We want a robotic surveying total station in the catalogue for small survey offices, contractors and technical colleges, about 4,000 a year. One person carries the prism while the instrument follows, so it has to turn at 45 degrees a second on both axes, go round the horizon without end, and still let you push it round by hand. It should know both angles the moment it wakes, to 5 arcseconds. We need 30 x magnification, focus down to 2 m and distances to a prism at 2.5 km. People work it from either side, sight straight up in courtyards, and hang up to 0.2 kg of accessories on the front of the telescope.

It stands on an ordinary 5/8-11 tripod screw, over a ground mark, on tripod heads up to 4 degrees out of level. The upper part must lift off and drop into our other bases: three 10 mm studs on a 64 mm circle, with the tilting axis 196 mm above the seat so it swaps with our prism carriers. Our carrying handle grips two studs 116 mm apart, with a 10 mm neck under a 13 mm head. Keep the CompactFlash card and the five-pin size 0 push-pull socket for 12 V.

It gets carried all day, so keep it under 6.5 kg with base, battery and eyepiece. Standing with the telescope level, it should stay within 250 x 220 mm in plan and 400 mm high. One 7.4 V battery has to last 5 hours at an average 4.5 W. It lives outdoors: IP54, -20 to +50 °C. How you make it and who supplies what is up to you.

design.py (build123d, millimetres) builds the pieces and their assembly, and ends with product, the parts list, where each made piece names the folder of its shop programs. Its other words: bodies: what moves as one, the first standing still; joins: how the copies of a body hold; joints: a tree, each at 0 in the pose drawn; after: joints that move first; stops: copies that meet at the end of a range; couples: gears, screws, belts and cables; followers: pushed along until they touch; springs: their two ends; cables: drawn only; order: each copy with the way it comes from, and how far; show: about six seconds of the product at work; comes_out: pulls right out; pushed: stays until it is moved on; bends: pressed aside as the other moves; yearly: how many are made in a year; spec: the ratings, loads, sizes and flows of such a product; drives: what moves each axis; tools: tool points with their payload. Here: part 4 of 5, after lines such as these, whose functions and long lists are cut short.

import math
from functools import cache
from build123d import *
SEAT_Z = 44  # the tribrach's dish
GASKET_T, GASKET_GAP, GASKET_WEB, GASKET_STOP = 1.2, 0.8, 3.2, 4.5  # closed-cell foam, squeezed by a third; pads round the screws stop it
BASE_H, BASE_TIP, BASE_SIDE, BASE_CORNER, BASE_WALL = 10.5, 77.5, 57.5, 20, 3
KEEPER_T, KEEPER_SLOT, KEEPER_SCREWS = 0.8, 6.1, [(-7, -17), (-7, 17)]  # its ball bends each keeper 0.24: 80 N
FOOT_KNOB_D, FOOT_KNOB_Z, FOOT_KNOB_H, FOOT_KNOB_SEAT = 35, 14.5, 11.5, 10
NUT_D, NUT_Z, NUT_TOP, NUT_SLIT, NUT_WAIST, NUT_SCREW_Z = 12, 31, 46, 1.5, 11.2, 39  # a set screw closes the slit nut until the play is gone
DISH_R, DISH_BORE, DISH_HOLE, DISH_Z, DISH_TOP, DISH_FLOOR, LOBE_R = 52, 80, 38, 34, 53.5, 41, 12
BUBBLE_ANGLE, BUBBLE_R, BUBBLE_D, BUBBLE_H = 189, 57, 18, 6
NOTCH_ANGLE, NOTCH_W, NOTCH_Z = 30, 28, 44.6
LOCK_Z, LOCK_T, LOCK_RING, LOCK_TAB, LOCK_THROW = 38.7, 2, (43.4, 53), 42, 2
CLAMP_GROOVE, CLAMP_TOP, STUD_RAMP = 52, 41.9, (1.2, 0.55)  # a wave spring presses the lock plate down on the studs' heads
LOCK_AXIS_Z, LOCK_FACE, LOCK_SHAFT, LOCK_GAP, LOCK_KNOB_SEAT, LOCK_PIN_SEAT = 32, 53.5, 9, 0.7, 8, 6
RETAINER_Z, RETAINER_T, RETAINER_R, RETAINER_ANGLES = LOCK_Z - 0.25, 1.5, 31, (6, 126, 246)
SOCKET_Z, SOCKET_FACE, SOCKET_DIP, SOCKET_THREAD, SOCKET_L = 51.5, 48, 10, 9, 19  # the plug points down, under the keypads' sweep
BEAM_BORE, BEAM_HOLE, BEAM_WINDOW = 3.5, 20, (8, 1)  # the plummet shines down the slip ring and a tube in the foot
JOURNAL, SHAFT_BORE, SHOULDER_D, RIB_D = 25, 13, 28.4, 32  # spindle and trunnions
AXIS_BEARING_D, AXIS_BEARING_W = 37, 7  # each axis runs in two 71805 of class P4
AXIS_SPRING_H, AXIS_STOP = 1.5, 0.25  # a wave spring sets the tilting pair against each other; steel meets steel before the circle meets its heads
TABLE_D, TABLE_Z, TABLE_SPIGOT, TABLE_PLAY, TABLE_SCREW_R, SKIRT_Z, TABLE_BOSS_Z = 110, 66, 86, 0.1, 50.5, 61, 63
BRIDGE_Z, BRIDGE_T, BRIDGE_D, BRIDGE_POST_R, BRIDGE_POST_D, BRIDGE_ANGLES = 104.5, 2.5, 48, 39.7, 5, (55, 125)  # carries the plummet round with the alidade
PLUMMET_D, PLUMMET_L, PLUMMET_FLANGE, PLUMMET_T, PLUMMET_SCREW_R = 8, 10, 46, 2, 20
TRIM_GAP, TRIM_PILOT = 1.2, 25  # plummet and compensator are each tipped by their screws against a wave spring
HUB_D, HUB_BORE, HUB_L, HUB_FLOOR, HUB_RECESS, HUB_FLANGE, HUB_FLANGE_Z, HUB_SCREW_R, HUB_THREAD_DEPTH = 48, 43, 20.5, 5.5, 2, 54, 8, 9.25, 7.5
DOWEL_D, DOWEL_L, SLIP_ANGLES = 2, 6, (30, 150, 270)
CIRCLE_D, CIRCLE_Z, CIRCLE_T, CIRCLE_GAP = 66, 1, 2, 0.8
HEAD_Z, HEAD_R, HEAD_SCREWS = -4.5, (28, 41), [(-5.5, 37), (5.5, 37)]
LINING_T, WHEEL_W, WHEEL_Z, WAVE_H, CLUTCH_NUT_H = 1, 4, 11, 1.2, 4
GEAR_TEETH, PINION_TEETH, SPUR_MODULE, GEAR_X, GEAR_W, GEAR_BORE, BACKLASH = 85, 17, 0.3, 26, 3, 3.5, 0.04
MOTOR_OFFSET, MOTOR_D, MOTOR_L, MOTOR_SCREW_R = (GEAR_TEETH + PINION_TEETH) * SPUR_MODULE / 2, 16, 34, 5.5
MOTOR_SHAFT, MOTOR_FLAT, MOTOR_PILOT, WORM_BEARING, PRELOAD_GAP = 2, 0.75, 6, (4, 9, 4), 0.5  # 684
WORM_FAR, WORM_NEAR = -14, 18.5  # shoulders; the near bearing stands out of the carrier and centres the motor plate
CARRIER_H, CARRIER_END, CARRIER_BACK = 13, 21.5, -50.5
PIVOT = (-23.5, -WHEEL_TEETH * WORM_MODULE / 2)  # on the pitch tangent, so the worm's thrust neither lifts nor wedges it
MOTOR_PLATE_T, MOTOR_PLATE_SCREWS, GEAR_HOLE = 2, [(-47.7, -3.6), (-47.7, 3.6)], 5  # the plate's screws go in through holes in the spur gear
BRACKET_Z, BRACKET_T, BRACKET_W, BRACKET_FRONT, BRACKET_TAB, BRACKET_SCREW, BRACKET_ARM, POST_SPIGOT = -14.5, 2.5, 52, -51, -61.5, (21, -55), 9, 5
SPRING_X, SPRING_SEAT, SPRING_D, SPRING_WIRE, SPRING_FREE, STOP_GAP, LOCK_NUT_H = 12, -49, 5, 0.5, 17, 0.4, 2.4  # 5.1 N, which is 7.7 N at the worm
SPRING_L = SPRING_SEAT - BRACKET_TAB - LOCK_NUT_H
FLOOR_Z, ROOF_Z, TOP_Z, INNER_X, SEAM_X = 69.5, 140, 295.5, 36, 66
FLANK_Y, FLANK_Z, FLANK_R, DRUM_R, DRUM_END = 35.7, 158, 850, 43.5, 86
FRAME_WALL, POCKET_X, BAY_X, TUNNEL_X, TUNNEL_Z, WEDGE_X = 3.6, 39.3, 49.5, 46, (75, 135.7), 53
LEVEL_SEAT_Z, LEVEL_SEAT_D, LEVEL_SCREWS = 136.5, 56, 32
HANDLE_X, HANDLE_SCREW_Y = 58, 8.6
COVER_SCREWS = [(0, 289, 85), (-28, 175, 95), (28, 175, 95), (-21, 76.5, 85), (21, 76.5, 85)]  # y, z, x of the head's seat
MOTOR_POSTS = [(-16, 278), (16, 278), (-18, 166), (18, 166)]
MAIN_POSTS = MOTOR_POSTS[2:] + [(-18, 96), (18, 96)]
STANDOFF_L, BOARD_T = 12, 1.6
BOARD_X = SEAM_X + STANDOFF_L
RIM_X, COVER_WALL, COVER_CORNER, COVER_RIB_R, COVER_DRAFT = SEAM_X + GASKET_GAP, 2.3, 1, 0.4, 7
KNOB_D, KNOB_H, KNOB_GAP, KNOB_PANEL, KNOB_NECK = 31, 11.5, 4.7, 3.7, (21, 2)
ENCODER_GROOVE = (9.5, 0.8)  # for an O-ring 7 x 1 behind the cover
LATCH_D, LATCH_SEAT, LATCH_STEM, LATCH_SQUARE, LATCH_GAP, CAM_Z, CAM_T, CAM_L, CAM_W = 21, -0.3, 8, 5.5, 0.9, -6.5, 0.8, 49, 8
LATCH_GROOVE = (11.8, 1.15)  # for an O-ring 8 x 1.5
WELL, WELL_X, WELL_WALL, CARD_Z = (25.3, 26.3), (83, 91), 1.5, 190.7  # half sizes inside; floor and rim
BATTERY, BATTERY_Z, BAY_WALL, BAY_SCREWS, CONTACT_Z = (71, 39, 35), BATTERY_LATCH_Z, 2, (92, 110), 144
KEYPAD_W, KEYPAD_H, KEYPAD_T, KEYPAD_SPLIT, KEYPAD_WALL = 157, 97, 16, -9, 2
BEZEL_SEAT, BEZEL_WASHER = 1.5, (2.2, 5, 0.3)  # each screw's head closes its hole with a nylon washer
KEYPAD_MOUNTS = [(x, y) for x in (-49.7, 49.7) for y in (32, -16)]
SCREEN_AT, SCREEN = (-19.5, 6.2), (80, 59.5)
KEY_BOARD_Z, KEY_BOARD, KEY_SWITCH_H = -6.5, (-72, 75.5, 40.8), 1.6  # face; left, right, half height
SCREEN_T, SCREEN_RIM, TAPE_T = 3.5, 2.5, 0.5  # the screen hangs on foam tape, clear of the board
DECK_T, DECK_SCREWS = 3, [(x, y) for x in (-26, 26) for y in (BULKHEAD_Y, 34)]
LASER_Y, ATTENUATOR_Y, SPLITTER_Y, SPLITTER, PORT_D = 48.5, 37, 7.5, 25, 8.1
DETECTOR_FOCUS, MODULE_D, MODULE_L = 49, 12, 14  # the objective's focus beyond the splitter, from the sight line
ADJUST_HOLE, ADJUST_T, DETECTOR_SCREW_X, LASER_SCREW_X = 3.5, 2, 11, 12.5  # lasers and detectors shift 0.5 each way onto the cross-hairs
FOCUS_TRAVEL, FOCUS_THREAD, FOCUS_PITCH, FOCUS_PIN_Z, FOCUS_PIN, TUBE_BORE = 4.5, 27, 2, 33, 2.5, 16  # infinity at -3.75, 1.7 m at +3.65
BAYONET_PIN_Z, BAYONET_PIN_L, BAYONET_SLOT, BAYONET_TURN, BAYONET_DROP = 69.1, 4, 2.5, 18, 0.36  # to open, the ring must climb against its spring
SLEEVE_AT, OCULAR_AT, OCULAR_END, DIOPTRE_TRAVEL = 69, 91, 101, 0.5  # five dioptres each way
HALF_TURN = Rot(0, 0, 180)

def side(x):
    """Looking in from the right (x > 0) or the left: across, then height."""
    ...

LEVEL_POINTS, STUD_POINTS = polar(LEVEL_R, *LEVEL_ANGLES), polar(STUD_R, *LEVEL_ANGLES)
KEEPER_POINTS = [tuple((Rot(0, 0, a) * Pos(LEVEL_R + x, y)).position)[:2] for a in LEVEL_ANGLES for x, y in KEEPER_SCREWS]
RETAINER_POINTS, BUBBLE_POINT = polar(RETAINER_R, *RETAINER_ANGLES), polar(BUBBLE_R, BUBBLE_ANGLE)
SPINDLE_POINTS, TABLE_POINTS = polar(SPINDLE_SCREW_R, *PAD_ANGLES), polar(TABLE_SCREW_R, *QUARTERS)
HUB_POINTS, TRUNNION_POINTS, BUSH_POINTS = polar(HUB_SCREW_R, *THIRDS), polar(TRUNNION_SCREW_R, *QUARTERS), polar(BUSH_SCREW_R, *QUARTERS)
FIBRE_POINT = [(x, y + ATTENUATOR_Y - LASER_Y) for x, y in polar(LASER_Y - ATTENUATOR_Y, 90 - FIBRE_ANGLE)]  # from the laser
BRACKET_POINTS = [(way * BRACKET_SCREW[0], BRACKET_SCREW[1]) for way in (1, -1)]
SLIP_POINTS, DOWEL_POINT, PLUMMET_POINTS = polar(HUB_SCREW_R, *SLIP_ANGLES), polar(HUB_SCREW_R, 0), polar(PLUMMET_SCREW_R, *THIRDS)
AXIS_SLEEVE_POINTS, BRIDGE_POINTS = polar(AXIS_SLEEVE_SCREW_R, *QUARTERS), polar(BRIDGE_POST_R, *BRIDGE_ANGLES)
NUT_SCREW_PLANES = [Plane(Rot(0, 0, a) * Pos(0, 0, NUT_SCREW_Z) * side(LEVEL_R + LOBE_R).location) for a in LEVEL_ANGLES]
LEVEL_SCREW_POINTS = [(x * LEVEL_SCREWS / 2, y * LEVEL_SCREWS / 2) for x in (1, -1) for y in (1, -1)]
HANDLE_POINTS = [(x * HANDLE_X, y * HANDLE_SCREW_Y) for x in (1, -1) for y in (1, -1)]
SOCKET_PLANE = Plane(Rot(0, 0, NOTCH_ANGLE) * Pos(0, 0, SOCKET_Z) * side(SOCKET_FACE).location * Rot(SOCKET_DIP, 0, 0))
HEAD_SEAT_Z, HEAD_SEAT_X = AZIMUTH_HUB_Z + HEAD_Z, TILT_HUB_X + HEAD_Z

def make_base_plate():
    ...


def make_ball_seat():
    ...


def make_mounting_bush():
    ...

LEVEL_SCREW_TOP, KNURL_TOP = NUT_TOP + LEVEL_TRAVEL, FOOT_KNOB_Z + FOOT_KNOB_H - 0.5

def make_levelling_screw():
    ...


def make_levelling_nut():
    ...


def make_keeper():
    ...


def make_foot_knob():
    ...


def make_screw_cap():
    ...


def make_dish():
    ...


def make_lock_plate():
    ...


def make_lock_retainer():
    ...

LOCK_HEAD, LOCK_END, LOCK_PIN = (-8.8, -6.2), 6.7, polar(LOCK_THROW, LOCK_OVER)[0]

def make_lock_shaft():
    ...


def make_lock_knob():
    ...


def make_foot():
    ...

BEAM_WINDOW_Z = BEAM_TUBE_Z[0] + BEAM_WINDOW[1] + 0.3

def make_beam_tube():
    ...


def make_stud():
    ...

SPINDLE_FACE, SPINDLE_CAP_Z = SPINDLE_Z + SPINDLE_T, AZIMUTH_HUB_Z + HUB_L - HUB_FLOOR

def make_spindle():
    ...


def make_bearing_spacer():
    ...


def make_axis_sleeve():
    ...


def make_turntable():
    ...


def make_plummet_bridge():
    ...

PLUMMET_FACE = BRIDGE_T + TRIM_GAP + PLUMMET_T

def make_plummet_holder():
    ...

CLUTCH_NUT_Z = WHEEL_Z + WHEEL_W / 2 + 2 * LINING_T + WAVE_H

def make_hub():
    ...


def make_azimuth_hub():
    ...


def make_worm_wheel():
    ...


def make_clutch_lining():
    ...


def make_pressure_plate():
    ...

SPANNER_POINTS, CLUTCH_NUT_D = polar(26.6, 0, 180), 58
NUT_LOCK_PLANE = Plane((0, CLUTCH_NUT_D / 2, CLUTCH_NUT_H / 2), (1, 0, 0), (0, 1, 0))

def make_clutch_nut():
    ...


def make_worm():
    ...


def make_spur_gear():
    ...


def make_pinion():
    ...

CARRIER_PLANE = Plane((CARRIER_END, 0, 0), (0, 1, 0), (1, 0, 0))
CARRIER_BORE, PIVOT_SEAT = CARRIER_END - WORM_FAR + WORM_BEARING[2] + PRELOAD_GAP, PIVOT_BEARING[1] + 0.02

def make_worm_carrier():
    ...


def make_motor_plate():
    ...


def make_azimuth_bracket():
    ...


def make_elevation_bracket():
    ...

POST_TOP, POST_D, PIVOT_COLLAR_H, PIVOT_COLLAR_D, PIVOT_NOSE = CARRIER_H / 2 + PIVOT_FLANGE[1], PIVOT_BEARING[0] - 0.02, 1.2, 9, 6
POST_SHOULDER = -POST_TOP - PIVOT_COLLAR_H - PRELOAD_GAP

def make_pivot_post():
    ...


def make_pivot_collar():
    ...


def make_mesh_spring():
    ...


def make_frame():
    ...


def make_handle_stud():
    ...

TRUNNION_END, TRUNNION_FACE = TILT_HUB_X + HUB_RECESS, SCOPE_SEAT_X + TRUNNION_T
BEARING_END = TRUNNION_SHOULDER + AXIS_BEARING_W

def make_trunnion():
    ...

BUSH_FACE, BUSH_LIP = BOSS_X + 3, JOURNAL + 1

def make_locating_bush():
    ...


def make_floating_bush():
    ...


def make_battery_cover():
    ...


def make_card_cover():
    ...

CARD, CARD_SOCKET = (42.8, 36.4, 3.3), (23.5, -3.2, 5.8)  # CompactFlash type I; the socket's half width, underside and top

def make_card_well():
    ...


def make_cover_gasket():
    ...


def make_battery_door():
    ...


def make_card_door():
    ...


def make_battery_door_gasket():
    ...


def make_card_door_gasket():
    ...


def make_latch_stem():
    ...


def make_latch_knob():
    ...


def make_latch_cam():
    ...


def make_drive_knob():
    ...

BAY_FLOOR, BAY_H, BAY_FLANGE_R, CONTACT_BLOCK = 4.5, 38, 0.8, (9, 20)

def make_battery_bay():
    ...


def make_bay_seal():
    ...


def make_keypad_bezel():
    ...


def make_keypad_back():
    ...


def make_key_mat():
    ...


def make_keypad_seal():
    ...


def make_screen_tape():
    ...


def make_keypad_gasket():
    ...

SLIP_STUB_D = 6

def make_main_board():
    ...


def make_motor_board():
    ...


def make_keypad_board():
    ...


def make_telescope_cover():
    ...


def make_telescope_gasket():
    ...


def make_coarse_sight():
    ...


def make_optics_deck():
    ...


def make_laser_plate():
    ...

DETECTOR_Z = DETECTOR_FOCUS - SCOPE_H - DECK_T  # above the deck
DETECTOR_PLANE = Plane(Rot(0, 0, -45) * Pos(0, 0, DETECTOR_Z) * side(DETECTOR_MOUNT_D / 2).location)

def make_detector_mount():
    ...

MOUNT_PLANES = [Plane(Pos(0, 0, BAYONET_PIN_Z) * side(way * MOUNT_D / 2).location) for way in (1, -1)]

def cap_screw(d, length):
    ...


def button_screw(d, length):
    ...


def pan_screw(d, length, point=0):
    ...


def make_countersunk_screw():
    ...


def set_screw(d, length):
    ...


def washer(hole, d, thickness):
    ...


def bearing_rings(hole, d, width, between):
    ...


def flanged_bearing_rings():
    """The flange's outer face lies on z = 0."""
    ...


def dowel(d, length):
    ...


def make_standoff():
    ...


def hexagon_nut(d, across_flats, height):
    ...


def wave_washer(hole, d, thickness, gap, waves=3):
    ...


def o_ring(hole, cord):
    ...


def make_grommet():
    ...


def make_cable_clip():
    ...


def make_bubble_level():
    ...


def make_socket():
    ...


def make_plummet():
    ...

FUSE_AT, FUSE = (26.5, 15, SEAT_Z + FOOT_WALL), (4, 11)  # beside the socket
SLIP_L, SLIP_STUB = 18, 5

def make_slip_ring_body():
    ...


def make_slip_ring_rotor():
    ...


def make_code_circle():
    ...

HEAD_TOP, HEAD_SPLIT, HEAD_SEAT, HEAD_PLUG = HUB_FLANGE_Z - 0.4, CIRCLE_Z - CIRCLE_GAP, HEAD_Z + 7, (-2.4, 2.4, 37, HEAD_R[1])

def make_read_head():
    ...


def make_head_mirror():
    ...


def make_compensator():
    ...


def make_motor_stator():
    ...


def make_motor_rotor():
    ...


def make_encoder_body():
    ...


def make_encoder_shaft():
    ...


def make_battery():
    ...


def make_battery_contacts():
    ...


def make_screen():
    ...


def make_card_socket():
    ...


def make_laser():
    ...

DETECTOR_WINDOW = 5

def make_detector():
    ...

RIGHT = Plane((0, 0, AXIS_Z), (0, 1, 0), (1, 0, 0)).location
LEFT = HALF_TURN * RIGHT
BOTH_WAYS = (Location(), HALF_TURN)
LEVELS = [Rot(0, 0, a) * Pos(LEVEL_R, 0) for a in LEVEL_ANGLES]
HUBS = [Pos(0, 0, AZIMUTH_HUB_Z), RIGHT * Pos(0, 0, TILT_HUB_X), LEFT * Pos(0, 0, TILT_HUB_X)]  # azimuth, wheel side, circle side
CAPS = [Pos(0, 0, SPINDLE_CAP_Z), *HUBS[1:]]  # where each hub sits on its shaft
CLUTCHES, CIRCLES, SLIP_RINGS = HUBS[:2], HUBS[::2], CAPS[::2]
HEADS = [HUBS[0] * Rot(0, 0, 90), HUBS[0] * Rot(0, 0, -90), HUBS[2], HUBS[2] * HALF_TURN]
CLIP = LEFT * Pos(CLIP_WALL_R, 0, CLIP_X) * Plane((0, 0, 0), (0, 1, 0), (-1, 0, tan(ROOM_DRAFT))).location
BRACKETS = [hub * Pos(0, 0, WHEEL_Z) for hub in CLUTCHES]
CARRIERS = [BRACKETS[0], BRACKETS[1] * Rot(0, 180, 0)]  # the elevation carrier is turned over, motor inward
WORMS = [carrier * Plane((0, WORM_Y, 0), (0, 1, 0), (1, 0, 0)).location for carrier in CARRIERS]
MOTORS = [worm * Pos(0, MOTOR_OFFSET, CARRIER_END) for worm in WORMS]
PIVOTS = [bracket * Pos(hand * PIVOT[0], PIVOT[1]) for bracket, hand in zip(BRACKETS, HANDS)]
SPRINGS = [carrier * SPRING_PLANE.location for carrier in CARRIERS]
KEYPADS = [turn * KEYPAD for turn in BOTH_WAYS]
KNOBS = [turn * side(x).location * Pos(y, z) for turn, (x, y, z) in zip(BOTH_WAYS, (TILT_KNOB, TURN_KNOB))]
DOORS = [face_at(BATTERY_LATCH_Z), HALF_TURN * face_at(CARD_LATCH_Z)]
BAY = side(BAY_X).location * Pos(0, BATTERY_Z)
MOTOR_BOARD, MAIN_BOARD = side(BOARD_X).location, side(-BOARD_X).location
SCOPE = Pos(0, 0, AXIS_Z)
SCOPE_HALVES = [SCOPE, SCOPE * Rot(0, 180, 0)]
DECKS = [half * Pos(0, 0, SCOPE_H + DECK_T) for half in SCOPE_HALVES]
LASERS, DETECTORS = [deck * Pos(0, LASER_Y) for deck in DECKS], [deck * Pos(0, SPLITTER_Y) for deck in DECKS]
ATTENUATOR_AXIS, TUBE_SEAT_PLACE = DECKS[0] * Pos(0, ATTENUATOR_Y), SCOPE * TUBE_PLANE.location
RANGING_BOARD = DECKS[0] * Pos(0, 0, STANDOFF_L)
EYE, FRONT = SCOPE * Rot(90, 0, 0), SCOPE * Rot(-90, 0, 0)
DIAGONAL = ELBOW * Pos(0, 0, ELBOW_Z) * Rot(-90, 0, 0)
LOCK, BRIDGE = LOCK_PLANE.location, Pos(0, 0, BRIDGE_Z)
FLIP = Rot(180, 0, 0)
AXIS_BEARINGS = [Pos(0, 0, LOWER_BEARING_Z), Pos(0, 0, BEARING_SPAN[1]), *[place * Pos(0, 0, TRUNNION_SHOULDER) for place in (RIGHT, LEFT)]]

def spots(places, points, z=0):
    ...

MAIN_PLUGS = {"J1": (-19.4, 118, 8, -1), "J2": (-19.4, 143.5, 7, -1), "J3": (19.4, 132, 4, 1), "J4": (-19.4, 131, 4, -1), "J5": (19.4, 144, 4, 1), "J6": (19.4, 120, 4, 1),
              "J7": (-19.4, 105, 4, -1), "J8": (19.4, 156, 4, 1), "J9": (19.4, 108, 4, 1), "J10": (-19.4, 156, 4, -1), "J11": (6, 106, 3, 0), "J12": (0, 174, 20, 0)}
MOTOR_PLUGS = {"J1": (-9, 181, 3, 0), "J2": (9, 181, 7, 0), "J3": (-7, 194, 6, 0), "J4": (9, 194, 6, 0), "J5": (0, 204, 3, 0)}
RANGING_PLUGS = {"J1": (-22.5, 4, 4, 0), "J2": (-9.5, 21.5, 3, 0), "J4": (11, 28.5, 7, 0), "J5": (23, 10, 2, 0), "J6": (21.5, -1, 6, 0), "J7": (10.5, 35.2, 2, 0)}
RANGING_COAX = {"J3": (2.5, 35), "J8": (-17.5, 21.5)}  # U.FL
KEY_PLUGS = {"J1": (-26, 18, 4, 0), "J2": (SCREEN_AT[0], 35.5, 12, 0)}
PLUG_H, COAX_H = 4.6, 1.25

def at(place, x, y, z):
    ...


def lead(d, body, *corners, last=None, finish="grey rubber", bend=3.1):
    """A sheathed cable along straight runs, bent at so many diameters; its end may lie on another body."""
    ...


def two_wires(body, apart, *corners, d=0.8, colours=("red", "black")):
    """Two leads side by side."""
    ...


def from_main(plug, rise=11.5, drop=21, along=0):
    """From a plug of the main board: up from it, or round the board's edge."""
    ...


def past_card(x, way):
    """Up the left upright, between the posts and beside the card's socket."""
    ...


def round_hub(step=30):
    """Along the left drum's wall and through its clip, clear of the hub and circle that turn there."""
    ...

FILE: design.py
def to_motor_board(plug, y, rise=13.4):
    """Up the right upright, through the board's notch and down onto a plug."""
    x, z = MOTOR_PLUGS[plug][:2]
    return [(43.5, y, 165), (BOARD_X + BOARD_T + rise, y, 165), at(MOTOR_BOARD, x, z, BOARD_T + rise), at(MOTOR_BOARD, x, z, BOARD_T + (6.6 if plug == "J1" else PLUG_H))]


def to_ranging_board(plug, hole=None, rise=13):
    x, y, height = (*RANGING_COAX[plug], COAX_H) if plug in RANGING_COAX else (*RANGING_PLUGS[plug][:2], PLUG_H)
    return [at(RANGING_BOARD, *p) for p in ([(*hole, rise)] if hole else []) + [(x, y, rise), (x, y, BOARD_T + height)]]


def to_keypad(place):
    return [at(place, *KEY_PLUGS["J1"][:2], z) for z in (-24, KEY_BOARD_Z - BOARD_T - PLUG_H)]


SLIP_IN, SLIP_OUT, SLIP_IN_R, SLIP_OUT_R = HUB_FLOOR - SLIP_L, HUB_FLOOR + 1 + SLIP_STUB, 4.7, 2.4
TO_SOCKET = Rot(0, 0, NOTCH_ANGLE)
HEAD_LEAD, LASER_TOP, DETECTOR_TOP = (0, HEAD_R[1] - 2, HEAD_TOP), ADJUST_T + MODULE_L, DETECTOR_Z - DETECTOR_WINDOW + MODULE_L
# Rails: VSYS 7.4 V from the battery (motor board J1, 2 A fuse) or 12 V from the socket (fuse in the foot, two ways each of the azimuth slip ring, main board J1, 1.5 A fuse), joined by diodes
#   and shared over the link (J2 to J2, two pins each); 5 V 0.65 A from the main board's converter to keypads, telescope, heads and compensator; 3.3 V from a regulator on each board.
# On and off: the ON key of either keypad wakes the main board, whose POWER_ON line switches the converter, the RS-232 driver and the motor board's regulator; off, only the main processor stands by.
# Azimuth and elevation motors (5 V windings, limited to 0.72 A) and their encoders: the motor board's bridges, J3 and J4. Elevation knob: motor board J5. Azimuth knob: main board J11.
# Read heads: main board J6 to J9. Compensator: J5. Keypads: J3, J4. Card: J12. Plummet: switched by the main board, two pins of J1.
# Telescope: main board J10, elevation slip ring, ranging board J1; from there receiver J2 and its mixer's coax J8, ranging laser's coax J3 and its monitor diode J7, attenuator J4, aiming laser J5, camera J6.
# No brakes, fan or stop button: the worms lock, the clutches slip, and the bridges sleep while their inputs are low.
# Knobs and card socket sit in the side covers: their leads have loops, and are plugged in with the cover held off. The slip ring's lead hangs down the spindle, beside the beam tube, and is plugged in before the foot goes on.
CABLES = [
    lead(1.3, "foot", *[at(SOCKET_PLANE.location, 0, 0, -SOCKET_L - z) for z in (0, 4.8)], at(TO_SOCKET, FUSE_AT[0] - 0.2, FUSE_AT[1] - 2, 55.5)),
    lead(1.3, "foot", *[at(Rot(0, 0, 60), r, 0, z) for r, z in ((28.5, 47.7), (SLIP_IN_R, 47.7), (SLIP_IN_R, SPINDLE_CAP_Z + SLIP_IN))]),
    lead(1.9, "alidade", *from_main("J1"), (-57, 7, 124), (-36, 5, 124), *[at(CAPS[0], -r, 0, SLIP_OUT - 1.5) for r in (31, SLIP_STUB_D / 2)]),
    *[lead(0.8, "alidade", *from_main("J1", along=3.75 + y), (-57, 2 + y, 121), (-25, 2 + y, 121), *[at(BRIDGE, x, y, PLUMMET_L + z) for x, z in ((-18, 2.9), (0, 2.9), (0, 0))], finish=f"{colour} rubber")
      for y, colour in ((-0.625, "red"), (0.625, "black"))],
    lead(1.9, "alidade", *from_main("J2"), (-57, 17.8, 129), (43.5, 17.8, 129), *to_motor_board("J2", 8, 11)),
    lead(1.6, "alidade", *from_main("J3"), (-57, -15, 127), (-26, -15, 127), *to_keypad(KEYPADS[0])),
    lead(1.6, "alidade", *from_main("J4"), (-57, 14, 126), (-32, 14, 126), (-16, 27, 122), (26, 30, 118), *to_keypad(KEYPADS[1])),
    lead(1.4, "alidade", *from_main("J5"), (-57, -7, 131), (-30, 0, 126), (-15, 0, 126)),
    lead(1.4, "alidade", *from_main("J6"), (-57, -6, 122), (-39, -3, 122), (-39, 0, 100), at(HEADS[0], *HEAD_LEAD)),
    lead(1.4, "alidade", *from_main("J7"), (-57, 11, 122), (-38, 11, 122), (-24, 24, 115), (24, 24, 114), (39, 0, 108), at(HEADS[1], *HEAD_LEAD)),
    lead(1.4, "alidade", *from_main("J8"), *past_card(-57, -1), *round_hub(), at(HEADS[2], *HEAD_LEAD[:2], 17), at(HEADS[2], *HEAD_LEAD)),
    lead(1.4, "alidade", *from_main("J9", drop=8), (-70, -22.8, 118), *past_card(-70, -1), at(HEADS[3], *HEAD_LEAD[:2], 17), at(HEADS[3], *HEAD_LEAD)),
    lead(1.4, "alidade", *from_main("J10", drop=8), *past_card(-70, 1), (-81, 12, 226), *[at(CAPS[2], 0, -SLIP_OUT_R, z) for z in (HUB_L + 7.5, SLIP_OUT)]),
    lead(1.2, "alidade", *from_main("J11"), at(MAIN_BOARD, MAIN_PLUGS["J11"][0], 150, 12), at(KNOBS[1], 0, 57, -4), at(KNOBS[1], 0, 4.8, -4)),
    lead(0.3, "alidade", *[at(MAIN_BOARD, 0, y, z) for y, z in ((178, 2.6), (183, 2.6), (183, -8), (146, -8), (146, -18), (CARD_Z + CARD_SOCKET[1], -18))], finish="orange plastic", bend=12),
    lead(1.9, "alidade", (BAY_X, 0, CONTACT_Z), (43, 0, CONTACT_Z), *to_motor_board("J1", -3)),
    lead(1.5, "alidade", *to_motor_board("J3", -9, 16)[::-1], (43.5, -14, 124), (20, -20, 124), (-21, -23, 122), at(MOTORS[0], 0, 0, -MOTOR_L - 8), at(MOTORS[0], 0, 0, -MOTOR_L), last="azimuth carrier"),
    lead(1.5, "alidade", *to_motor_board("J4", 2)[::-1], *[at(MOTORS[1], x, 3.7, 3 - MOTOR_L) for x in (-20, -7.1)], last="elevation carrier"),
    lead(1.2, "alidade", *to_motor_board("J5", 0, 11)[:1:-1], at(MOTOR_BOARD, 0, 246, 12.6), at(KNOBS[0], 12, 48, -6.7), at(KNOBS[0], 12, 0, -4), at(KNOBS[0], 4.8, 0, -4)),
    *[lead(0.3, "alidade", *[at(p, SCREEN_AT[0], y, z) for y, z in ((SCREEN_AT[1] + SCREEN[1] / 2 + SCREEN_RIM, -4.3), (43, -4.3), (43, -9.1), (38.5, -9.1))], finish="orange plastic") for p in KEYPADS],
    lead(1.4, "telescope", at(CAPS[2], 0, SLIP_IN_R, SLIP_IN), at(SCOPE, -21, 0, SLIP_IN_R), at(SCOPE, -22.3, 21, 14), *to_ranging_board("J1", (-22.3, 21))),
    lead(1.2, "telescope", at(DETECTORS[0], 0, 2, DETECTOR_TOP), *to_ranging_board("J2", (0, SPLITTER_Y + 2), 19)),
    lead(1.1, "telescope", at(DETECTORS[0], -2, -1, DETECTOR_TOP), *to_ranging_board("J8", (-2, SPLITTER_Y - 1), 19), finish="black plastic"),
    lead(1.1, "telescope", at(LASERS[0], 0, 0, LASER_TOP), *to_ranging_board("J3", (0, LASER_Y)), finish="black plastic"),
    lead(1, "telescope", at(LASERS[0], 2.5, 0, LASER_TOP), *to_ranging_board("J7", (2.5, LASER_Y))),
    *two_wires("telescope", (0, 1.6, 0), at(ATTENUATOR_AXIS, 5, 0, 5), at(ATTENUATOR_AXIS, 14, 0, 5), at(DECKS[0], 26.5, 22.5, 5), *to_ranging_board("J4", (26.5, 22.5), 20), d=1.2, colours=("grey", "black")),  # coils; index
    *two_wires("telescope", (1.25, 0, 0), *[at(LASERS[1], 0, 0, LASER_TOP + z) for z in (0, 6)], at(DECKS[1], -22.3, 19, LASER_TOP + 6), *to_ranging_board("J5", (22.3, 19))),
    lead(1.4, "telescope", *[at(DETECTORS[1], 0, 0, DETECTOR_TOP + z) for z in (0, 5)], at(DECKS[1], -22.2, 23, DETECTOR_TOP + 5), *to_ranging_board("J6", (22.2, 23), 17)),
    lead(1, "telescope", *[at(LASERS[0], *FIBRE_POINT[0], z) for z in (8, DETECTOR_TOP - 3)], at(DETECTORS[0], 1, 5.9, DETECTOR_TOP - 3), finish="black plastic", bend=12),  # the reference fibre
]


# ---------------------------------------------------------------- order of assembly

GREEN, WHITE, BLACK = "#8fb88a", "#ecebe6 plastic", "#1c1c1e plastic"
CAST, BAR, BRASS, STAINLESS, SHEET, BRONZE = "aluminium A380", "aluminium 6061-T6", "brass C360", "stainless steel 303", "stainless steel 304", "phosphor bronze"
SPRING_STRIP, HARD_STAINLESS = "stainless spring steel 301", "stainless steel 420"


def thread(male, d, pitch, z0, z1, x=0, y=0):
    return {"male": male, "d": d, "pitch": pitch, "from": [x, y, z0], "to": [x, y, z1]}


def made(material, finish, *names, **more):
    return {n: {"folder": n.lower().replace(" ", "_"), "material": material, "finish": finish, **more} for n in names}


def standard(size, *names):
    return {n: {"bought": size, "finish": "stainless steel"} for n in names}


def unit(name, sold_as, material, finish, grams, **more):
    return {name: {"bought": sold_as, "material": material, "finish": finish, "grams": grams, **more}}


def copies(name, *numbers):
    return [f"{name}-{n}" for n in numbers]


def each(number, *names):
    return [f"{name}-{number}" for name in names]


def share(name, group, size):
    """The copies of one piece that belong to the group'th of several like places."""
    return copies(name, *range((group - 1) * size + 1, group * size + 1))


def aim(place, x=0, y=0, z=1):
    return [round(v, 4) for v in Vector(at(place, x, y, z)) - place.position]


def put(names, come_from=None, travel=30, **more):
    names = [names] if isinstance(names, str) else names
    return {"put": names, **({"from": come_from, "travel": travel} if come_from else {}), **more}


def hinge(name, base, place, **more):
    return {"name": name, "type": "hinge", "on": base, "moves": name, "at": list(at(place, 0, 0, 0)), "axis": aim(place), **more}


Z_UP, Z_DOWN = [0, 0, 1], [0, 0, -1]
AXES = ("azimuth", "elevation")
MOTOR = "coreless DC motor 16 mm, 5 V 3 W, 4 mNm, 6750 rpm, with 512-line encoder and suppression capacitors"
SLIP_RING, KNOB_ENCODER = "capsule slip ring 12.7 mm with 3.5 mm through bore, 8 ways, 2 A, gold contacts", "sealed rotary encoder 9 mm, IP67 shaft seal, no detents, 24 pulses, 6 mm shaft"
AXIS_BEARING, PIVOT_UNIT = "angular contact ball bearing 71805, 25 x 37 x 7, class P4, sealed, stainless", "flanged ball bearing MF85, 5 x 8 x 2.5, shielded, stainless"
OBJECTIVE, FOCUS_LENS = "cemented doublet 42 mm, N-FK51A and N-KZFS8, R 132 / -80 / flat, coated", "cemented focusing doublet 12 mm, N-SF6 and N-LAK9, R -21 / -9.5 / flat, f -39 mm, coated"
FOAM_STRIP = "self-adhesive closed-cell EPDM foam strip 1.8 x 1.2"
PLUNGER_UNIT, ROOF_PRISM = "ball plunger M4 x 9, slot, steel, 4 to 9 N", "Amici 90 degree roof prism, 12 mm of glass, in a round mount 14 mm"
ATTENUATOR = "stepper motor 10 mm, 5 V 0.3 W, with flanged shaft and index encoder"
FOCUS_TURNS = 360 * FOCUS_TRAVEL / FOCUS_PITCH
LOCK_SWING = math.degrees(2 * LOCK_THROW / LOCK_TAB)
CARRIER_SWING = math.degrees(STOP_GAP / (SPRING_X - PIVOT[0]))
DIOPTRE_TURN, BAYONET_LEAD = 360 * DIOPTRE_TRAVEL / 0.75, -360 * BAYONET_DROP / BAYONET_TURN


def clutch_steps(n):
    out = aim(CLUTCHES[n - 1])
    return [*[put(c, out) for c in (f"Clutch lining-{2 * n - 1}", f"Worm wheel-{n}", f"Clutch lining-{2 * n}", *each(n, "Pressure plate", "Clutch spring", "Clutch nut"))],
            put(f"Clutch lock screw-{n}", aim(CLUTCHES[n - 1], 0, 1, 0), 10)]


def bearing(name, n):
    return each(n, f"{name} bearing outer ring", f"{name} bearing inner ring")


def circle_steps(n, hub, seat):
    out = aim(HUBS[seat - 1])
    return [put(share("Encoder read head", n, 2), out), put(f"Hub dowel-{seat}", out), {"group": f"hub {seat}", "steps": [put(hub), put(f"Encoder circle-{n}", aim(HUBS[seat - 1], z=-1), 10)]},
            *[put(c, out) for c in (f"@hub {seat}", share("Hub screw", seat, 3), each(n, "Slip ring body", "Slip ring rotor"), share("Slip ring screw", n, 3), share("Encoder mirror", n, 2), share("Read head screw", n, 4))]]


def drive_steps(n):
    """Each drive is built and set on the bench, on its bracket. The spur gear is pressed on while the worm's bare end stands on the anvil."""
    along, back, out = aim(WORMS[n - 1]), aim(WORMS[n - 1], z=-1), aim(BRACKETS[n - 1])
    path = [aim(BRACKETS[0], 0, -2, 0), aim(BRACKETS[0], z=2), aim(BRACKETS[0], 0, -60, 0)] if n == 1 else [aim(BRACKETS[1], z=70)]
    carrier = [put(f"Worm carrier-{n}"), put(bearing("Pivot", 2 * n - 1), aim(BRACKETS[n - 1], z=-1), 10), put(bearing("Pivot", 2 * n), out, 10), put(f"Bearing spring-{n}", along, 50),
               {"group": f"worm {n}", "steps": [put(f"Worm-{n}"), *[put(c, along, 15) for c in (bearing("Worm", 2 * n), *each(n, "Motor plate", "Spur gear"))], put(bearing("Worm", 2 * n - 1), back, 10)]},
               put(f"@worm {n}", along, 55), put(share("Motor plate screw", n, 2), along),
               put(each(n, "Motor stator", "Motor rotor"), path=[aim(WORMS[n - 1], z=-12), aim(WORMS[n - 1], 0, 30, 0)]), put(share("Motor screw", n, 2), along), put(f"Pinion-{n}", along, 10)]
    return [{"group": f"drive {n}", "steps": [put(f"{AXES[n - 1].title()} bracket-1"), put(f"Pivot post-{n}", out), {"group": f"carrier {n}", "steps": carrier},
                                              *[put(c, out) for c in (f"Bearing spring-{n + 2}", f"Pivot collar-{n}", f"@carrier {n}", *each(n, "Pivot washer", "Pivot screw", "Mesh spring", "Mesh lock nut"))],
                                              put(f"Mesh stop screw-{n}", aim(SPRINGS[n - 1]))]},
            put(f"@drive {n}", path=path), put(share("Bracket screw", n, 2), out)]


def keypad_steps(n):
    """The front is built face down, and the screen's flex plugged in, before it meets the back."""
    out, behind = aim(KEYPADS[n - 1]), aim(KEYPADS[n - 1], z=-1)
    return [{"group": f"bezel {n}", "steps": [put(f"Keypad bezel-{n}"), *[put(c, behind) for c in (*each(n, "Screen tape", "Touch screen", "Key mat", "Keypad board"), share("Keypad board screw", n, 4))]]},
            *[put(c, out) for c in (f"Keypad gasket-{n}", f"Keypad back-{n}", share("Keypad screw", n, 4), f"Keypad seal-{n}", f"@bezel {n}", share("Bezel washer", n, 6), share("Bezel screw", n, 6))]]


def cover_steps(n, cover, door, *more):
    out, inward, off, under = aim(KNOBS[n - 1]), aim(KNOBS[n - 1], z=-1), aim(DOORS[n - 1]), aim(DOORS[n - 1], z=-1)
    return [{"group": cover, "steps": [put(f"{cover}-1"), put(f"Encoder seal-{n}", inward, 50), put(each(n, "Knob encoder body", "Knob encoder shaft"), inward, 50), put(f"Encoder nut-{n}", out),
                                       put(f"{door} gasket-1", off), put(f"{door}-1", off), put(f"Latch seal-{n}", off),
                                       {"group": f"latch knob {n}", "steps": [put(f"Latch stem-{n}"), put(f"Latch knob-{n}", off)]}, put(f"@latch knob {n}", off),
                                       *[put(c, under, 45) for c in each(n, "Latch spring washer", "Latch cam", "Latch washer", "Latch screw")], *more, put(f"Cover gasket-{n}", inward, 50)]},
            put(f"@{cover}", out, 45), put(share("Cover screw", n, 3) + share("Long cover screw", n, 2), out, 40), put(f"Drive knob-{n}", out)]


def trunnion_steps(n, bush, *spring):
    out = aim((RIGHT, LEFT)[n - 1])
    return [put(c, out, 45) for c in (f"Trunnion-{n}", share("Trunnion screw", n, 4), bearing("Axis", n + 2), *spring, f"{bush}-1", share("Bush screw", n, 4))]


def deck_steps(n, laser, detector, *more):
    """Lasers and detectors are set onto the cross-hairs at a collimator, before the cover goes on."""
    out = aim(DECKS[n - 1])
    fittings = [f"Laser plate-{n}", f"{laser}-1", f"Detector mount-{n}", f"{detector}-1", share("Adjusting washer", n, 4), share("Adjusting screw", n, 4)]
    return [{"group": f"deck {n}", "steps": [put(f"Optics deck-{n}"), *[put(c, out) for c in fittings], put(f"Detector screw-{n}", aim(DETECTORS[n - 1] * DETECTOR_PLANE.location), 10), *more]}, put(f"@deck {n}", out, 50)]


def scope_cover_steps(n):
    return [put(c, aim(SCOPE_HALVES[n - 1]), 50) for c in (f"Telescope gasket-{n}", f"Telescope cover-{n}", share("Telescope cover screw", n, 4), f"Coarse sight-{n}")]


TO_EYE, TO_TARGET, UP_TUBE = aim(EYE), aim(FRONT), aim(DIAGONAL)
TRIBRACH_STEPS = [
    put("Base plate-1"), put("Mounting bush-1", Z_UP), put(copies("Ball seat", 1, 2, 3), Z_UP), put(copies("Levelling screw", 1, 2, 3), Z_UP),
    *[put(f"Keeper-{n + 1}", aim(place, 1, 0, 0), 20) for n, place in enumerate(LEVELS)], put(share("Keeper screw", 1, 6), Z_UP), put(copies("Foot knob", 1, 2, 3), Z_UP, 40),
    {"group": "dish", "steps": [put("Dish-1"), put(copies("Levelling nut", 1, 2, 3), Z_DOWN), *[put(f"Nut screw-{n}", aim(place, 1, 0, 0), 10) for n, place in enumerate(LEVELS, 1)],
                                put("Bubble level-1", Z_UP), put("Lock shaft-1", path=[[0, 19, 0], [0, 0, -20]]),
                                put("Lock washer-1", aim(LOCK)), put("Lock knob-1", aim(LOCK)), put("Clamp spring-1", Z_DOWN), put("Lock plate-1", Z_DOWN), put("Lock pin-1", path=[[0, 10, 0], [0, 0, -20]]),
                                put("Lock retainer-1", Z_DOWN), put(copies("Retainer screw", 1, 2, 3), Z_DOWN)]},
    put("@dish", Z_UP, 40), *[put(copies(name, 1, 2, 3), Z_UP) for name in ("Stop washer", "Stop screw", "Screw cap")]]
AZIMUTH_STEPS = [
    put("Spindle-1"), put(bearing("Axis", 1), Z_UP, 50), put("Bearing spacer-1", Z_UP, 50),
    {"group": "turntable", "steps": [put("Turntable-1"), put("Axis sleeve-1", Z_UP), put(share("Sleeve screw", 1, 4), Z_DOWN)]}, put("@turntable", Z_UP, 50), put(bearing("Axis", 2), Z_UP),
    *circle_steps(1, "Azimuth hub-1", 1), *clutch_steps(1), put(copies("Bridge spacer", 1, 2), Z_UP),
    {"group": "plummet", "steps": [put("Plummet bridge-1"), *[put(c, Z_UP) for c in (*each(1, "Trim spring", "Plummet holder", "Laser plummet"), share("Plummet screw", 1, 3))]]},
    put("@plummet", Z_UP), put(copies("Bridge screw", 1, 2), Z_UP, 50),
    {"group": "foot", "steps": [put("Foot-1"), put(copies("Stud", 1, 2, 3), Z_DOWN), put("Power and data socket-1", aim(SOCKET_PLANE.location)), put("Inlet fuse-1", Z_UP),
                                put("Beam tube-1", Z_DOWN, 45), put("Beam window-1", Z_DOWN)]},
    put("@foot", Z_DOWN, 45), put(copies("Spindle screw", 1, 2, 3), Z_DOWN)]
TELESCOPE_STEPS = [
    put("Telescope body-1"), put("Tube dowel-1", TO_TARGET),
    {"group": "focus tube", "steps": [put("Focus tube-1"), put("Erecting prism-1", TO_TARGET, 70), put("Reticle-1", TO_EYE),
                                      {"group": "focus slide", "steps": [put("Focus slide-1"), put(each(1, "Focus lens", "Focus lens flint"), TO_TARGET)]}, put("@focus slide", TO_TARGET, 45), put("Beam splitter-1", TO_TARGET)]},
    put("@focus tube", TO_TARGET, 140), put(share("Tube screw", 1, 4), TO_TARGET), put(each(1, "Plunger body", "Plunger ball"), Z_UP),
    put("Focus nut-1", TO_EYE, 50), put("Focus pin-1", Z_UP, 40), put("Focus seal-1", TO_EYE),
    {"group": "focus ring", "steps": [put("Focus sleeve-1"), put("Focus ring-1", TO_EYE)]}, put("@focus ring", TO_EYE, 55),
    {"group": "mount", "steps": [put("Eyepiece mount-1"), *[put(f"Bayonet pin-{n}", aim(EYE * plane.location), 10) for n, plane in enumerate(MOUNT_PLANES, 1)], put("Swivel seal-1", TO_EYE)]}, put("@mount", TO_EYE),
    {"group": "objective", "steps": [put("Objective cell-1"), *[put(c, TO_TARGET) for c in (each(1, "Objective", "Objective crown"), *each(1, "Lens spacer", "Front lens", "Lens ring"))], put("Exit prism-1", TO_EYE)]},
    put("@objective", TO_TARGET), put(share("Cell screw", 1, 4), TO_TARGET),
    *deck_steps(2, "Aiming laser", "Aiming camera", put("Grommet-3", Z_DOWN)), put(share("Deck screw", 1, 4), Z_DOWN), *scope_cover_steps(2)]
RANGING_STEPS = [  # once the slip ring's lead is through its trunnion
    *deck_steps(1, "Ranging laser", "Range receiver", put(copies("Grommet", 1, 2), Z_UP), put("Reference fibre-1", Z_UP), put(each(1, "Attenuator motor", "Attenuator rotor"), Z_UP),
                put("Attenuator disc-1", Z_DOWN), put("Reference prism-1", Z_DOWN)),
    put(copies("Standoff", *range(9, 13)), Z_UP), put("Ranging board-1", Z_UP), put(copies("Board screw", *range(9, 13)), Z_UP), *scope_cover_steps(1)]
EYEPIECE_STEPS = [
    {"group": "elbow", "steps": [put("Elbow-1"), put(each(1, "Diagonal prism", "Prism mount"), TO_TARGET)]}, put("@elbow", TO_EYE), put("Swivel spring-1", TO_EYE),
    put("Bayonet ring-1", path=[aim(EYE, z=-BAYONET_DROP), aim(EYE, z=30)], lead=BAYONET_LEAD, at=list(at(EYE, 0, 0, 0))),
    put("Eyepiece tube-1", UP_TUBE), put("Relay lens-1", UP_TUBE, 50), put("Eyepiece sleeve-1", UP_TUBE),
    {"group": "ocular", "steps": [put("Ocular-1"), *[put(c, aim(DIAGONAL, z=-1)) for c in each(1, "Eye lens", "Dioptre seal")]]}, put("@ocular", UP_TUBE), put("Dioptre screw-1", aim(DIAGONAL, 0, -1, 0), 10)]
INSTRUMENT_STEPS = [
    put("Frame-1"), {"group": "compensator", "steps": [put("Compensator-1"), put("Trim spring-2", Z_UP)]}, put("@compensator", path=[[0, 0, -2], [0, 100, 0]]),
    put(share("Compensator screw", 1, 4), Z_UP), put("Bubble level-2", Z_UP),
    put(copies("Handle stud", 1, 2), Z_UP), put(share("Handle stud screw", 1, 4), Z_UP),
    {"group": "azimuth unit", "steps": AZIMUTH_STEPS}, put("@azimuth unit", Z_DOWN, 60), put(share("Turntable screw", 1, 4), Z_DOWN), *drive_steps(1),
    {"group": "telescope", "steps": TELESCOPE_STEPS}, put("@telescope", Z_UP, 150), *trunnion_steps(1, "Locating bush"), *trunnion_steps(2, "Floating bush", "Axis spring-1"),
    *circle_steps(2, "Hub-2", 3), put("Cable clip-1", path=[aim(CLIP), aim(LEFT, z=30)]),
    *[put(c, aim(RIGHT)) for c in ("Hub dowel-2", "Hub-1", share("Hub screw", 2, 3))], *drive_steps(2), *clutch_steps(2), *RANGING_STEPS,
    *[put(c, aim(place)) for n, (place, board) in enumerate(((RIGHT, "Motor board-1"), (LEFT, "Main board-1")), 1) for c in (share("Standoff", n, 4), board, share("Board screw", n, 4))],
    *[put(c, aim(RIGHT), 50) for c in ("Battery bay-1", copies("Bay screw", 1, 2), "Battery contacts-1", "Bay seal-1", "Battery-1")],
    *keypad_steps(1), *keypad_steps(2), *cover_steps(1, "Battery cover", "Battery door"),
    *cover_steps(2, "Card cover", "Card door", {"group": "card well", "steps": [put("Card well-1"), put("Card socket-1", aim(LEFT), 45)]}, put("@card well", aim(RIGHT), 45))]


if __name__ == "__main__":
    here, centre, sunk_in = [Location()], [(0, 0)], (GASKET_T - GASKET_GAP) / 2
    level_screw, keeper, foot_knob, level_nut, screw_cap, stud = make_levelling_screw(), make_keeper(), make_foot_knob(), make_levelling_nut(), make_screw_cap(), make_stud()
    hub, wheel, lining, pressure_plate, wave_spring, clutch_nut = make_hub(), make_worm_wheel(), make_clutch_lining(), make_pressure_plate(), wave_washer(HUB_D + 0.5, HUB_FLANGE, 0.4, WAVE_H, 4), make_clutch_nut()
    circle, head, head_mirror, slip_body, slip_rotor, bubble = make_code_circle(), make_read_head(), make_head_mirror(), make_slip_ring_body(), make_slip_ring_rotor(), make_bubble_level()
    post, carrier, worm, gear, pinion = make_pivot_post(), make_worm_carrier(), make_worm(), make_spur_gear(), make_pinion()
    motor_plate, stator, rotor, mesh_spring = make_motor_plate(), make_motor_stator(), make_motor_rotor(), make_mesh_spring()
    (inner_ring, outer_ring), (axis_inner, axis_outer) = bearing_rings(*WORM_BEARING, 5.65), bearing_rings(JOURNAL, AXIS_BEARING_D, AXIS_BEARING_W, 29)
    (pivot_inner, pivot_outer), pivot_collar, bearing_spring, trim_spring = flanged_bearing_rings(), make_pivot_collar(), wave_washer(7, 8.8, 0.2, PRELOAD_GAP), wave_washer(TRIM_PILOT + 0.4, 35, 0.4, TRIM_GAP)
    ball_seat, latch_stem, bezel_washer, bridge_spacer = make_ball_seat(), make_latch_stem(), washer(*BEZEL_WASHER), washer(3.2, BRIDGE_POST_D, BRIDGE_Z - HEAD_SEAT_Z)
    trunnion, handle_stud, standoff, cover_gasket = make_trunnion(), make_handle_stud(), make_standoff(), make_cover_gasket()
    encoder_body, encoder_shaft, panel_nut, drive_knob, latch_knob, latch_cam = make_encoder_body(), make_encoder_shaft(), hexagon_nut(7, 10, 2), make_drive_knob(), make_latch_knob(), make_latch_cam()
    bezel, keypad_back, key_mat, keypad_board, screen, keypad_gasket = make_keypad_bezel(), make_keypad_back(), make_key_mat(), make_keypad_board(), make_screen(), make_keypad_gasket()
    scope_cover, scope_gasket, sight, deck, grommet = make_telescope_cover(), make_telescope_gasket(), make_coarse_sight(), make_optics_deck(), make_grommet()
    laser, laser_plate, detector, detector_mount, keypad_seal, screen_tape = make_laser(), make_laser_plate(), make_detector(), make_detector_mount(), make_keypad_seal(), make_screen_tape()

    m25x10, m3x6, m25_washer, pin, m2x3_set, m2x5_set, m3x6_set = cap_screw(2.5, 10), cap_screw(3, 6), washer(2.7, 6, 0.5), dowel(DOWEL_D, DOWEL_L), set_screw(2, 3), set_screw(2, 5), set_screw(3, 6)
    m25x8, m25x12, m2x6, m3x25, m3x35, m3x40, sunk = cap_screw(2.5, 8), cap_screw(2.5, 12), cap_screw(2, 6), cap_screw(3, 25), cap_screw(3, 35), cap_screw(3, 40), make_countersunk_screw()
    button, stop_screw, board_screw, pan_m2x4, pan_m2x6 = button_screw(2.5, 6), button_screw(4, 6), pan_screw(2.5, 6), pan_screw(2, 4), pan_screw(2, 6)
    bezel_screw, key_board_screw, latch_screw = pan_screw(2.2, 13, 1.8), pan_screw(2.2, 6.5, 1.8), pan_screw(3, 5)
    m3_washer, m4_washer, latch_washer, m3x16_set = washer(3.2, 7, 0.5), washer(4.3, 9, 0.8), wave_washer(8.4, 13, 0.2, LATCH_GAP), set_screw(3, 16)
    linings = [HUB_FLANGE_Z, WHEEL_Z + WHEEL_W / 2]
    bearings = [place * Pos(0, 0, z) for place in WORMS for z in (WORM_FAR - WORM_BEARING[2], WORM_NEAR)]
    pivot_bearings = [place * end for place in PIVOTS for end in (Pos(0, 0, -POST_TOP), Pos(0, 0, POST_TOP) * FLIP)]
    board_posts = spots([MOTOR_BOARD], MOTOR_POSTS) + spots([MAIN_BOARD], MAIN_POSTS) + spots([RANGING_BOARD], DECK_SCREWS)
    cover_screws = lambda long: [turn * side(x).location * Pos(y, z) for turn in BOTH_WAYS for y, z, x in COVER_SCREWS if (x > DRUM_END) == long]
    assembly = Compound(children=[
        Location() * make_base_plate(),  # Base plate-1
        Location() * make_mounting_bush(),  # Mounting bush-1
        *[p * ball_seat for p in LEVELS],  # Ball seat
        *[p * level_screw for p in LEVELS],  # Levelling screw
        *[p * Pos(0, 0, BASE_H) * keeper for p in LEVELS],  # Keeper
        *[p * button for p in spots(here, KEEPER_POINTS, BASE_H + KEEPER_T)],  # Keeper screw
        *[p * Pos(0, 0, FOOT_KNOB_Z) * foot_knob for p in LEVELS],  # Foot knob
        *[p * Pos(0, 0, LEVEL_SCREW_TOP) * m4_washer for p in LEVELS],  # Stop washer
        *[p * Pos(0, 0, LEVEL_SCREW_TOP + 0.8) * stop_screw for p in LEVELS],  # Stop screw
        Location() * make_dish(),  # Dish-1
        *[p * level_nut for p in LEVELS],  # Levelling nut
        *[plane.offset(6 + NUT_WAIST / 2 - LOBE_R).location * m3x6_set for plane in NUT_SCREW_PLANES],  # Nut screw
        *[p * Pos(0, 0, DISH_TOP) * screw_cap for p in LEVELS],  # Screw cap
        Pos(*BUBBLE_POINT[0], DISH_TOP - BUBBLE_H) * bubble,  # Bubble level-1
        Pos(0, 0, LOCK_Z + LOCK_T) * wave_washer(43.6, 51, 0.4, CLAMP_TOP - LOCK_Z - LOCK_T, 6),  # Clamp spring-1
        Pos(0, 0, LOCK_Z) * make_lock_plate(),  # Lock plate-1
        Pos(0, 0, RETAINER_Z - RETAINER_T) * make_lock_retainer(),  # Lock retainer-1
        *[p * FLIP * button for p in spots(here, RETAINER_POINTS, RETAINER_Z - RETAINER_T)],  # Retainer screw
        LOCK * make_lock_shaft(),  # Lock shaft-1
        LOCK * Pos(*LOCK_PIN, LOCK_HEAD[0] - 4) * dowel(3, 4 + LOCK_PIN_SEAT),  # Lock pin-1
        LOCK * wave_washer(9.3, 12.6, 0.2, LOCK_GAP),  # Lock washer-1
        LOCK * Pos(0, 0, LOCK_GAP) * make_lock_knob(),  # Lock knob-1
        Location() * make_foot(),  # Foot-1
        *[p * stud for p in spots(here, STUD_POINTS, SEAT_Z)],  # Stud
        SOCKET_PLANE.location * make_socket(),  # Power and data socket-1
        TO_SOCKET * Pos(*FUSE_AT) * dowel(*FUSE),  # Inlet fuse-1
        Location() * make_beam_tube(),  # Beam tube-1
        Pos(0, 0, BEAM_WINDOW_Z - BEAM_WINDOW[1]) * dowel(*BEAM_WINDOW),  # Beam window-1
        Location() * make_spindle(),  # Spindle-1
        *[p * FLIP * sunk for p in spots(here, SPINDLE_POINTS, SEAT_Z + 0.09)],  # Spindle screw
        *[p * axis_inner for p in AXIS_BEARINGS],  # Axis bearing inner ring
        *[p * axis_outer for p in AXIS_BEARINGS],  # Axis bearing outer ring
        Location() * make_bearing_spacer(),  # Bearing spacer-1
        LEFT * Pos(0, 0, BEARING_END) * wave_washer(32.4, 36.6, 0.5, AXIS_SPRING_H),  # Axis spring-1
        Location() * make_axis_sleeve(),  # Axis sleeve-1
        *[p * FLIP * m25x12 for p in spots(here, AXIS_SLEEVE_POINTS, TABLE_BOSS_Z)],  # Sleeve screw
        Location() * make_turntable(),  # Turntable-1
        *[p * FLIP * sunk for p in spots(here, TABLE_POINTS, TABLE_Z + 0.09)],  # Turntable screw
        *[p * bridge_spacer for p in spots(here, BRIDGE_POINTS, HEAD_SEAT_Z)],  # Bridge spacer
        BRIDGE * make_plummet_bridge(),  # Plummet bridge-1
        *[p * m3x40 for p in spots([BRIDGE], BRIDGE_POINTS, BRIDGE_T)],  # Bridge screw
        *[p * trim_spring for p in (BRIDGE * Pos(0, 0, BRIDGE_T), Pos(0, 0, LEVEL_SEAT_Z - TRIM_GAP))],  # Trim spring
        BRIDGE * make_plummet_holder(),  # Plummet holder-1
        BRIDGE * make_plummet(),  # Laser plummet-1
        *[p * m2x6 for p in spots([BRIDGE], PLUMMET_POINTS, PLUMMET_FACE)],  # Plummet screw
        HUBS[0] * make_azimuth_hub(),  # Azimuth hub-1
        *[p * hub for p in HUBS[1:]],  # Hub
        *[p * m25x10 for p in spots(CAPS, HUB_POINTS, HUB_FLOOR)],  # Hub screw
        *[p * pin for p in spots(CAPS, DOWEL_POINT, HUB_RECESS - DOWEL_L / 2)],  # Hub dowel
        *[p * circle for p in spots(CIRCLES, centre, CIRCLE_Z)],  # Encoder circle
        *[p * head for p in HEADS],  # Encoder read head
        *[p * head_mirror for p in HEADS],  # Encoder mirror
        *[p * m25x12 for p in spots(HEADS, HEAD_SCREWS, HEAD_SEAT)],  # Read head screw
        CLIP * make_cable_clip(),  # Cable clip-1
        *[p * slip_body for p in spots(SLIP_RINGS, centre, HUB_FLOOR)],  # Slip ring body
        *[p * slip_rotor for p in spots(SLIP_RINGS, centre, HUB_FLOOR - 9.9)],  # Slip ring rotor
        *[p * pan_m2x4 for p in spots(SLIP_RINGS, SLIP_POINTS, HUB_FLOOR + 1)],  # Slip ring screw
        *[p * Pos(0, 0, z) * lining for p in CLUTCHES for z in linings],  # Clutch lining
        *[p * wheel for p in BRACKETS],  # Worm wheel
        *[p * pressure_plate for p in spots(CLUTCHES, centre, linings[1] + LINING_T)],  # Pressure plate
        *[p * wave_spring for p in spots(CLUTCHES, centre, CLUTCH_NUT_Z - WAVE_H)],  # Clutch spring
        *[p * clutch_nut for p in spots(CLUTCHES, centre, CLUTCH_NUT_Z)],  # Clutch nut
        *[p * NUT_LOCK_PLANE.offset(5 + (HUB_D - CLUTCH_NUT_D) / 2).location * m2x5_set for p in spots(CLUTCHES, centre, CLUTCH_NUT_Z)],  # Clutch lock screw
        BRACKETS[0] * Pos(0, 0, BRACKET_Z) * make_azimuth_bracket(),  # Azimuth bracket-1
        BRACKETS[1] * Pos(0, 0, BRACKET_Z) * make_elevation_bracket(),  # Elevation bracket-1
        *[p * cap_screw(3, 8) for p in spots(BRACKETS, BRACKET_POINTS, BRACKET_Z + BRACKET_T)],  # Bracket screw
        *[p * post for p in PIVOTS],  # Pivot post
        *[p * pivot_collar for p in spots(PIVOTS, centre, -POST_TOP - PIVOT_COLLAR_H)],  # Pivot collar
        *[p * pivot_inner for p in pivot_bearings],  # Pivot bearing inner ring
        *[p * pivot_outer for p in pivot_bearings],  # Pivot bearing outer ring
        *[p * washer(3.2, PIVOT_NOSE, 0.5) for p in spots(PIVOTS, centre, POST_TOP)],  # Pivot washer
        *[p * m3x6 for p in spots(PIVOTS, centre, POST_TOP + 0.5)],  # Pivot screw
        *[p * mesh_spring for p in SPRINGS],  # Mesh spring
        *[p * hexagon_nut(3, 5.5, LOCK_NUT_H) for p in spots(SPRINGS, centre, SPRING_L)],  # Mesh lock nut
        *[p * m3x16_set for p in spots(SPRINGS, centre, STOP_GAP + 16)],  # Mesh stop screw
        *[p * carrier for p in CARRIERS],  # Worm carrier
        *[p * bearing_spring for p in spots(WORMS, centre, CARRIER_END - CARRIER_BORE) + spots(PIVOTS, centre, POST_SHOULDER)],  # Bearing spring
        *[p * outer_ring for p in bearings],  # Worm bearing outer ring
        *[p * inner_ring for p in bearings],  # Worm bearing inner ring
        *[p * worm for p in WORMS],  # Worm
        *[p * Pos(0, 0, GEAR_X) * Rot(0, 0, 90) * gear for p in WORMS],  # Spur gear
        *[p * CARRIER_PLANE.location * motor_plate for p in CARRIERS],  # Motor plate
        *[p * pan_m2x6 for p in spots([c * CARRIER_PLANE.location for c in CARRIERS], MOTOR_PLATE_SCREWS, MOTOR_PLATE_T)],  # Motor plate screw
        *[p * stator for p in MOTORS],  # Motor stator
        *[p * rotor for p in MOTORS],  # Motor rotor
        *[p * pan_m2x4 for p in spots(MOTORS, [(MOTOR_SCREW_R, 0), (-MOTOR_SCREW_R, 0)], MOTOR_PLATE_T)],  # Motor screw
        *[p * Pos(0, 0, GEAR_X - 0.3 - CARRIER_END) * Rot(0, 0, 90) * pinion for p in MOTORS],  # Pinion
        Location() * make_frame(),  # Frame-1
        Pos(0, 0, LEVEL_SEAT_Z - TRIM_GAP) * make_compensator(),  # Compensator-1
        *[p * sunk for p in spots(here, LEVEL_SCREW_POINTS, ROOF_Z - 0.29)],  # Compensator screw
        Pos(0, 0, LEVEL_SEAT_Z) * bubble,  # Bubble level-2
        *[turn * Pos(HANDLE_X, 0, TOP_Z) * handle_stud for turn in BOTH_WAYS],  # Handle stud
        *[p * m2x6 for p in spots(here, HANDLE_POINTS, TOP_Z + 2)],  # Handle stud screw
        *[p * trunnion for p in (RIGHT, LEFT)],  # Trunnion
        *[p * m25x10 for p in spots((RIGHT, LEFT), TRUNNION_POINTS, TRUNNION_FACE)],  # Trunnion screw
        RIGHT * make_locating_bush(),  # Locating bush-1
        LEFT * make_floating_bush(),  # Floating bush-1
        *[p * m25x8 for p in spots((RIGHT, LEFT), BUSH_POINTS, BUSH_FACE)],  # Bush screw
        *[p * Pos(0, 0, -STANDOFF_L) * standoff for p in board_posts],  # Standoff
        *[p * Pos(0, 0, BOARD_T) * board_screw for p in board_posts],  # Board screw
        MOTOR_BOARD * make_motor_board(),  # Motor board-1
        MAIN_BOARD * make_main_board(),  # Main board-1
        BAY * make_battery_bay(),  # Battery bay-1
        *[p * button for p in spots([BAY], [(0, z - BATTERY_Z) for z in BAY_SCREWS], BAY_WALL)],  # Bay screw
        BAY * Pos(0, CONTACT_Z - BATTERY_Z) * make_battery_contacts(),  # Battery contacts-1
        BAY * Pos(0, 0, BAY_H) * make_bay_seal(),  # Bay seal-1
        BAY * Pos(0, 0, BAY_FLOOR) * make_battery(),  # Battery-1
        *[turn * side(RIM_X - GASKET_T).location * cover_gasket for turn in BOTH_WAYS],  # Cover gasket
        Location() * make_battery_cover(),  # Battery cover-1
        HALF_TURN * make_card_cover(),  # Card cover-1
        HALF_TURN * make_card_well(),  # Card well-1
        HALF_TURN * make_card_socket(),  # Card socket-1
        *[p * m3x25 for p in cover_screws(False)],  # Cover screw
        *[p * m3x35 for p in cover_screws(True)],  # Long cover screw
        *[p * o_ring(7, 1) for p in spots(KNOBS, centre, ENCODER_GROOVE[1] / 2)],  # Encoder seal
        *[p * encoder_body for p in KNOBS],  # Knob encoder body
        *[p * encoder_shaft for p in KNOBS],  # Knob encoder shaft
        *[p * panel_nut for p in spots(KNOBS, centre, KNOB_PANEL)],  # Encoder nut
        *[p * drive_knob for p in spots(KNOBS, centre, KNOB_GAP)],  # Drive knob
        DOORS[0] * make_battery_door_gasket(),  # Battery door gasket-1
        DOORS[1] * make_card_door_gasket(),  # Card door gasket-1
        DOORS[0] * make_battery_door(),  # Battery door-1
        DOORS[1] * make_card_door(),  # Card door-1
        *[p * latch_stem for p in DOORS],  # Latch stem
        *[p * latch_knob for p in DOORS],  # Latch knob
        *[p * o_ring(LATCH_STEM, 1.5) for p in spots(DOORS, centre, LATCH_SEAT - LATCH_GROOVE[1] / 2)],  # Latch seal
        *[p * latch_washer for p in spots(DOORS, centre, CAM_Z)],  # Latch spring washer
        *[p * latch_cam for p in spots(DOORS, centre, CAM_Z - CAM_T)],  # Latch cam
        *[p * m3_washer for p in spots(DOORS, centre, CAM_Z - CAM_T - 0.5)],  # Latch washer
        *[p * FLIP * latch_screw for p in spots(DOORS, centre, CAM_Z - CAM_T - 0.5)],  # Latch screw
        *[p * keypad_gasket for p in spots(KEYPADS, centre, -KEYPAD_T - GASKET_GAP - sunk_in)],  # Keypad gasket
        *[p * keypad_back for p in KEYPADS],  # Keypad back
        *[p * m25x8 for p in spots(KEYPADS, KEYPAD_MOUNTS, KEYPAD_WALL - KEYPAD_T)],  # Keypad screw
        *[p * keypad_board for p in spots(KEYPADS, centre, KEY_BOARD_Z - BOARD_T)],  # Keypad board
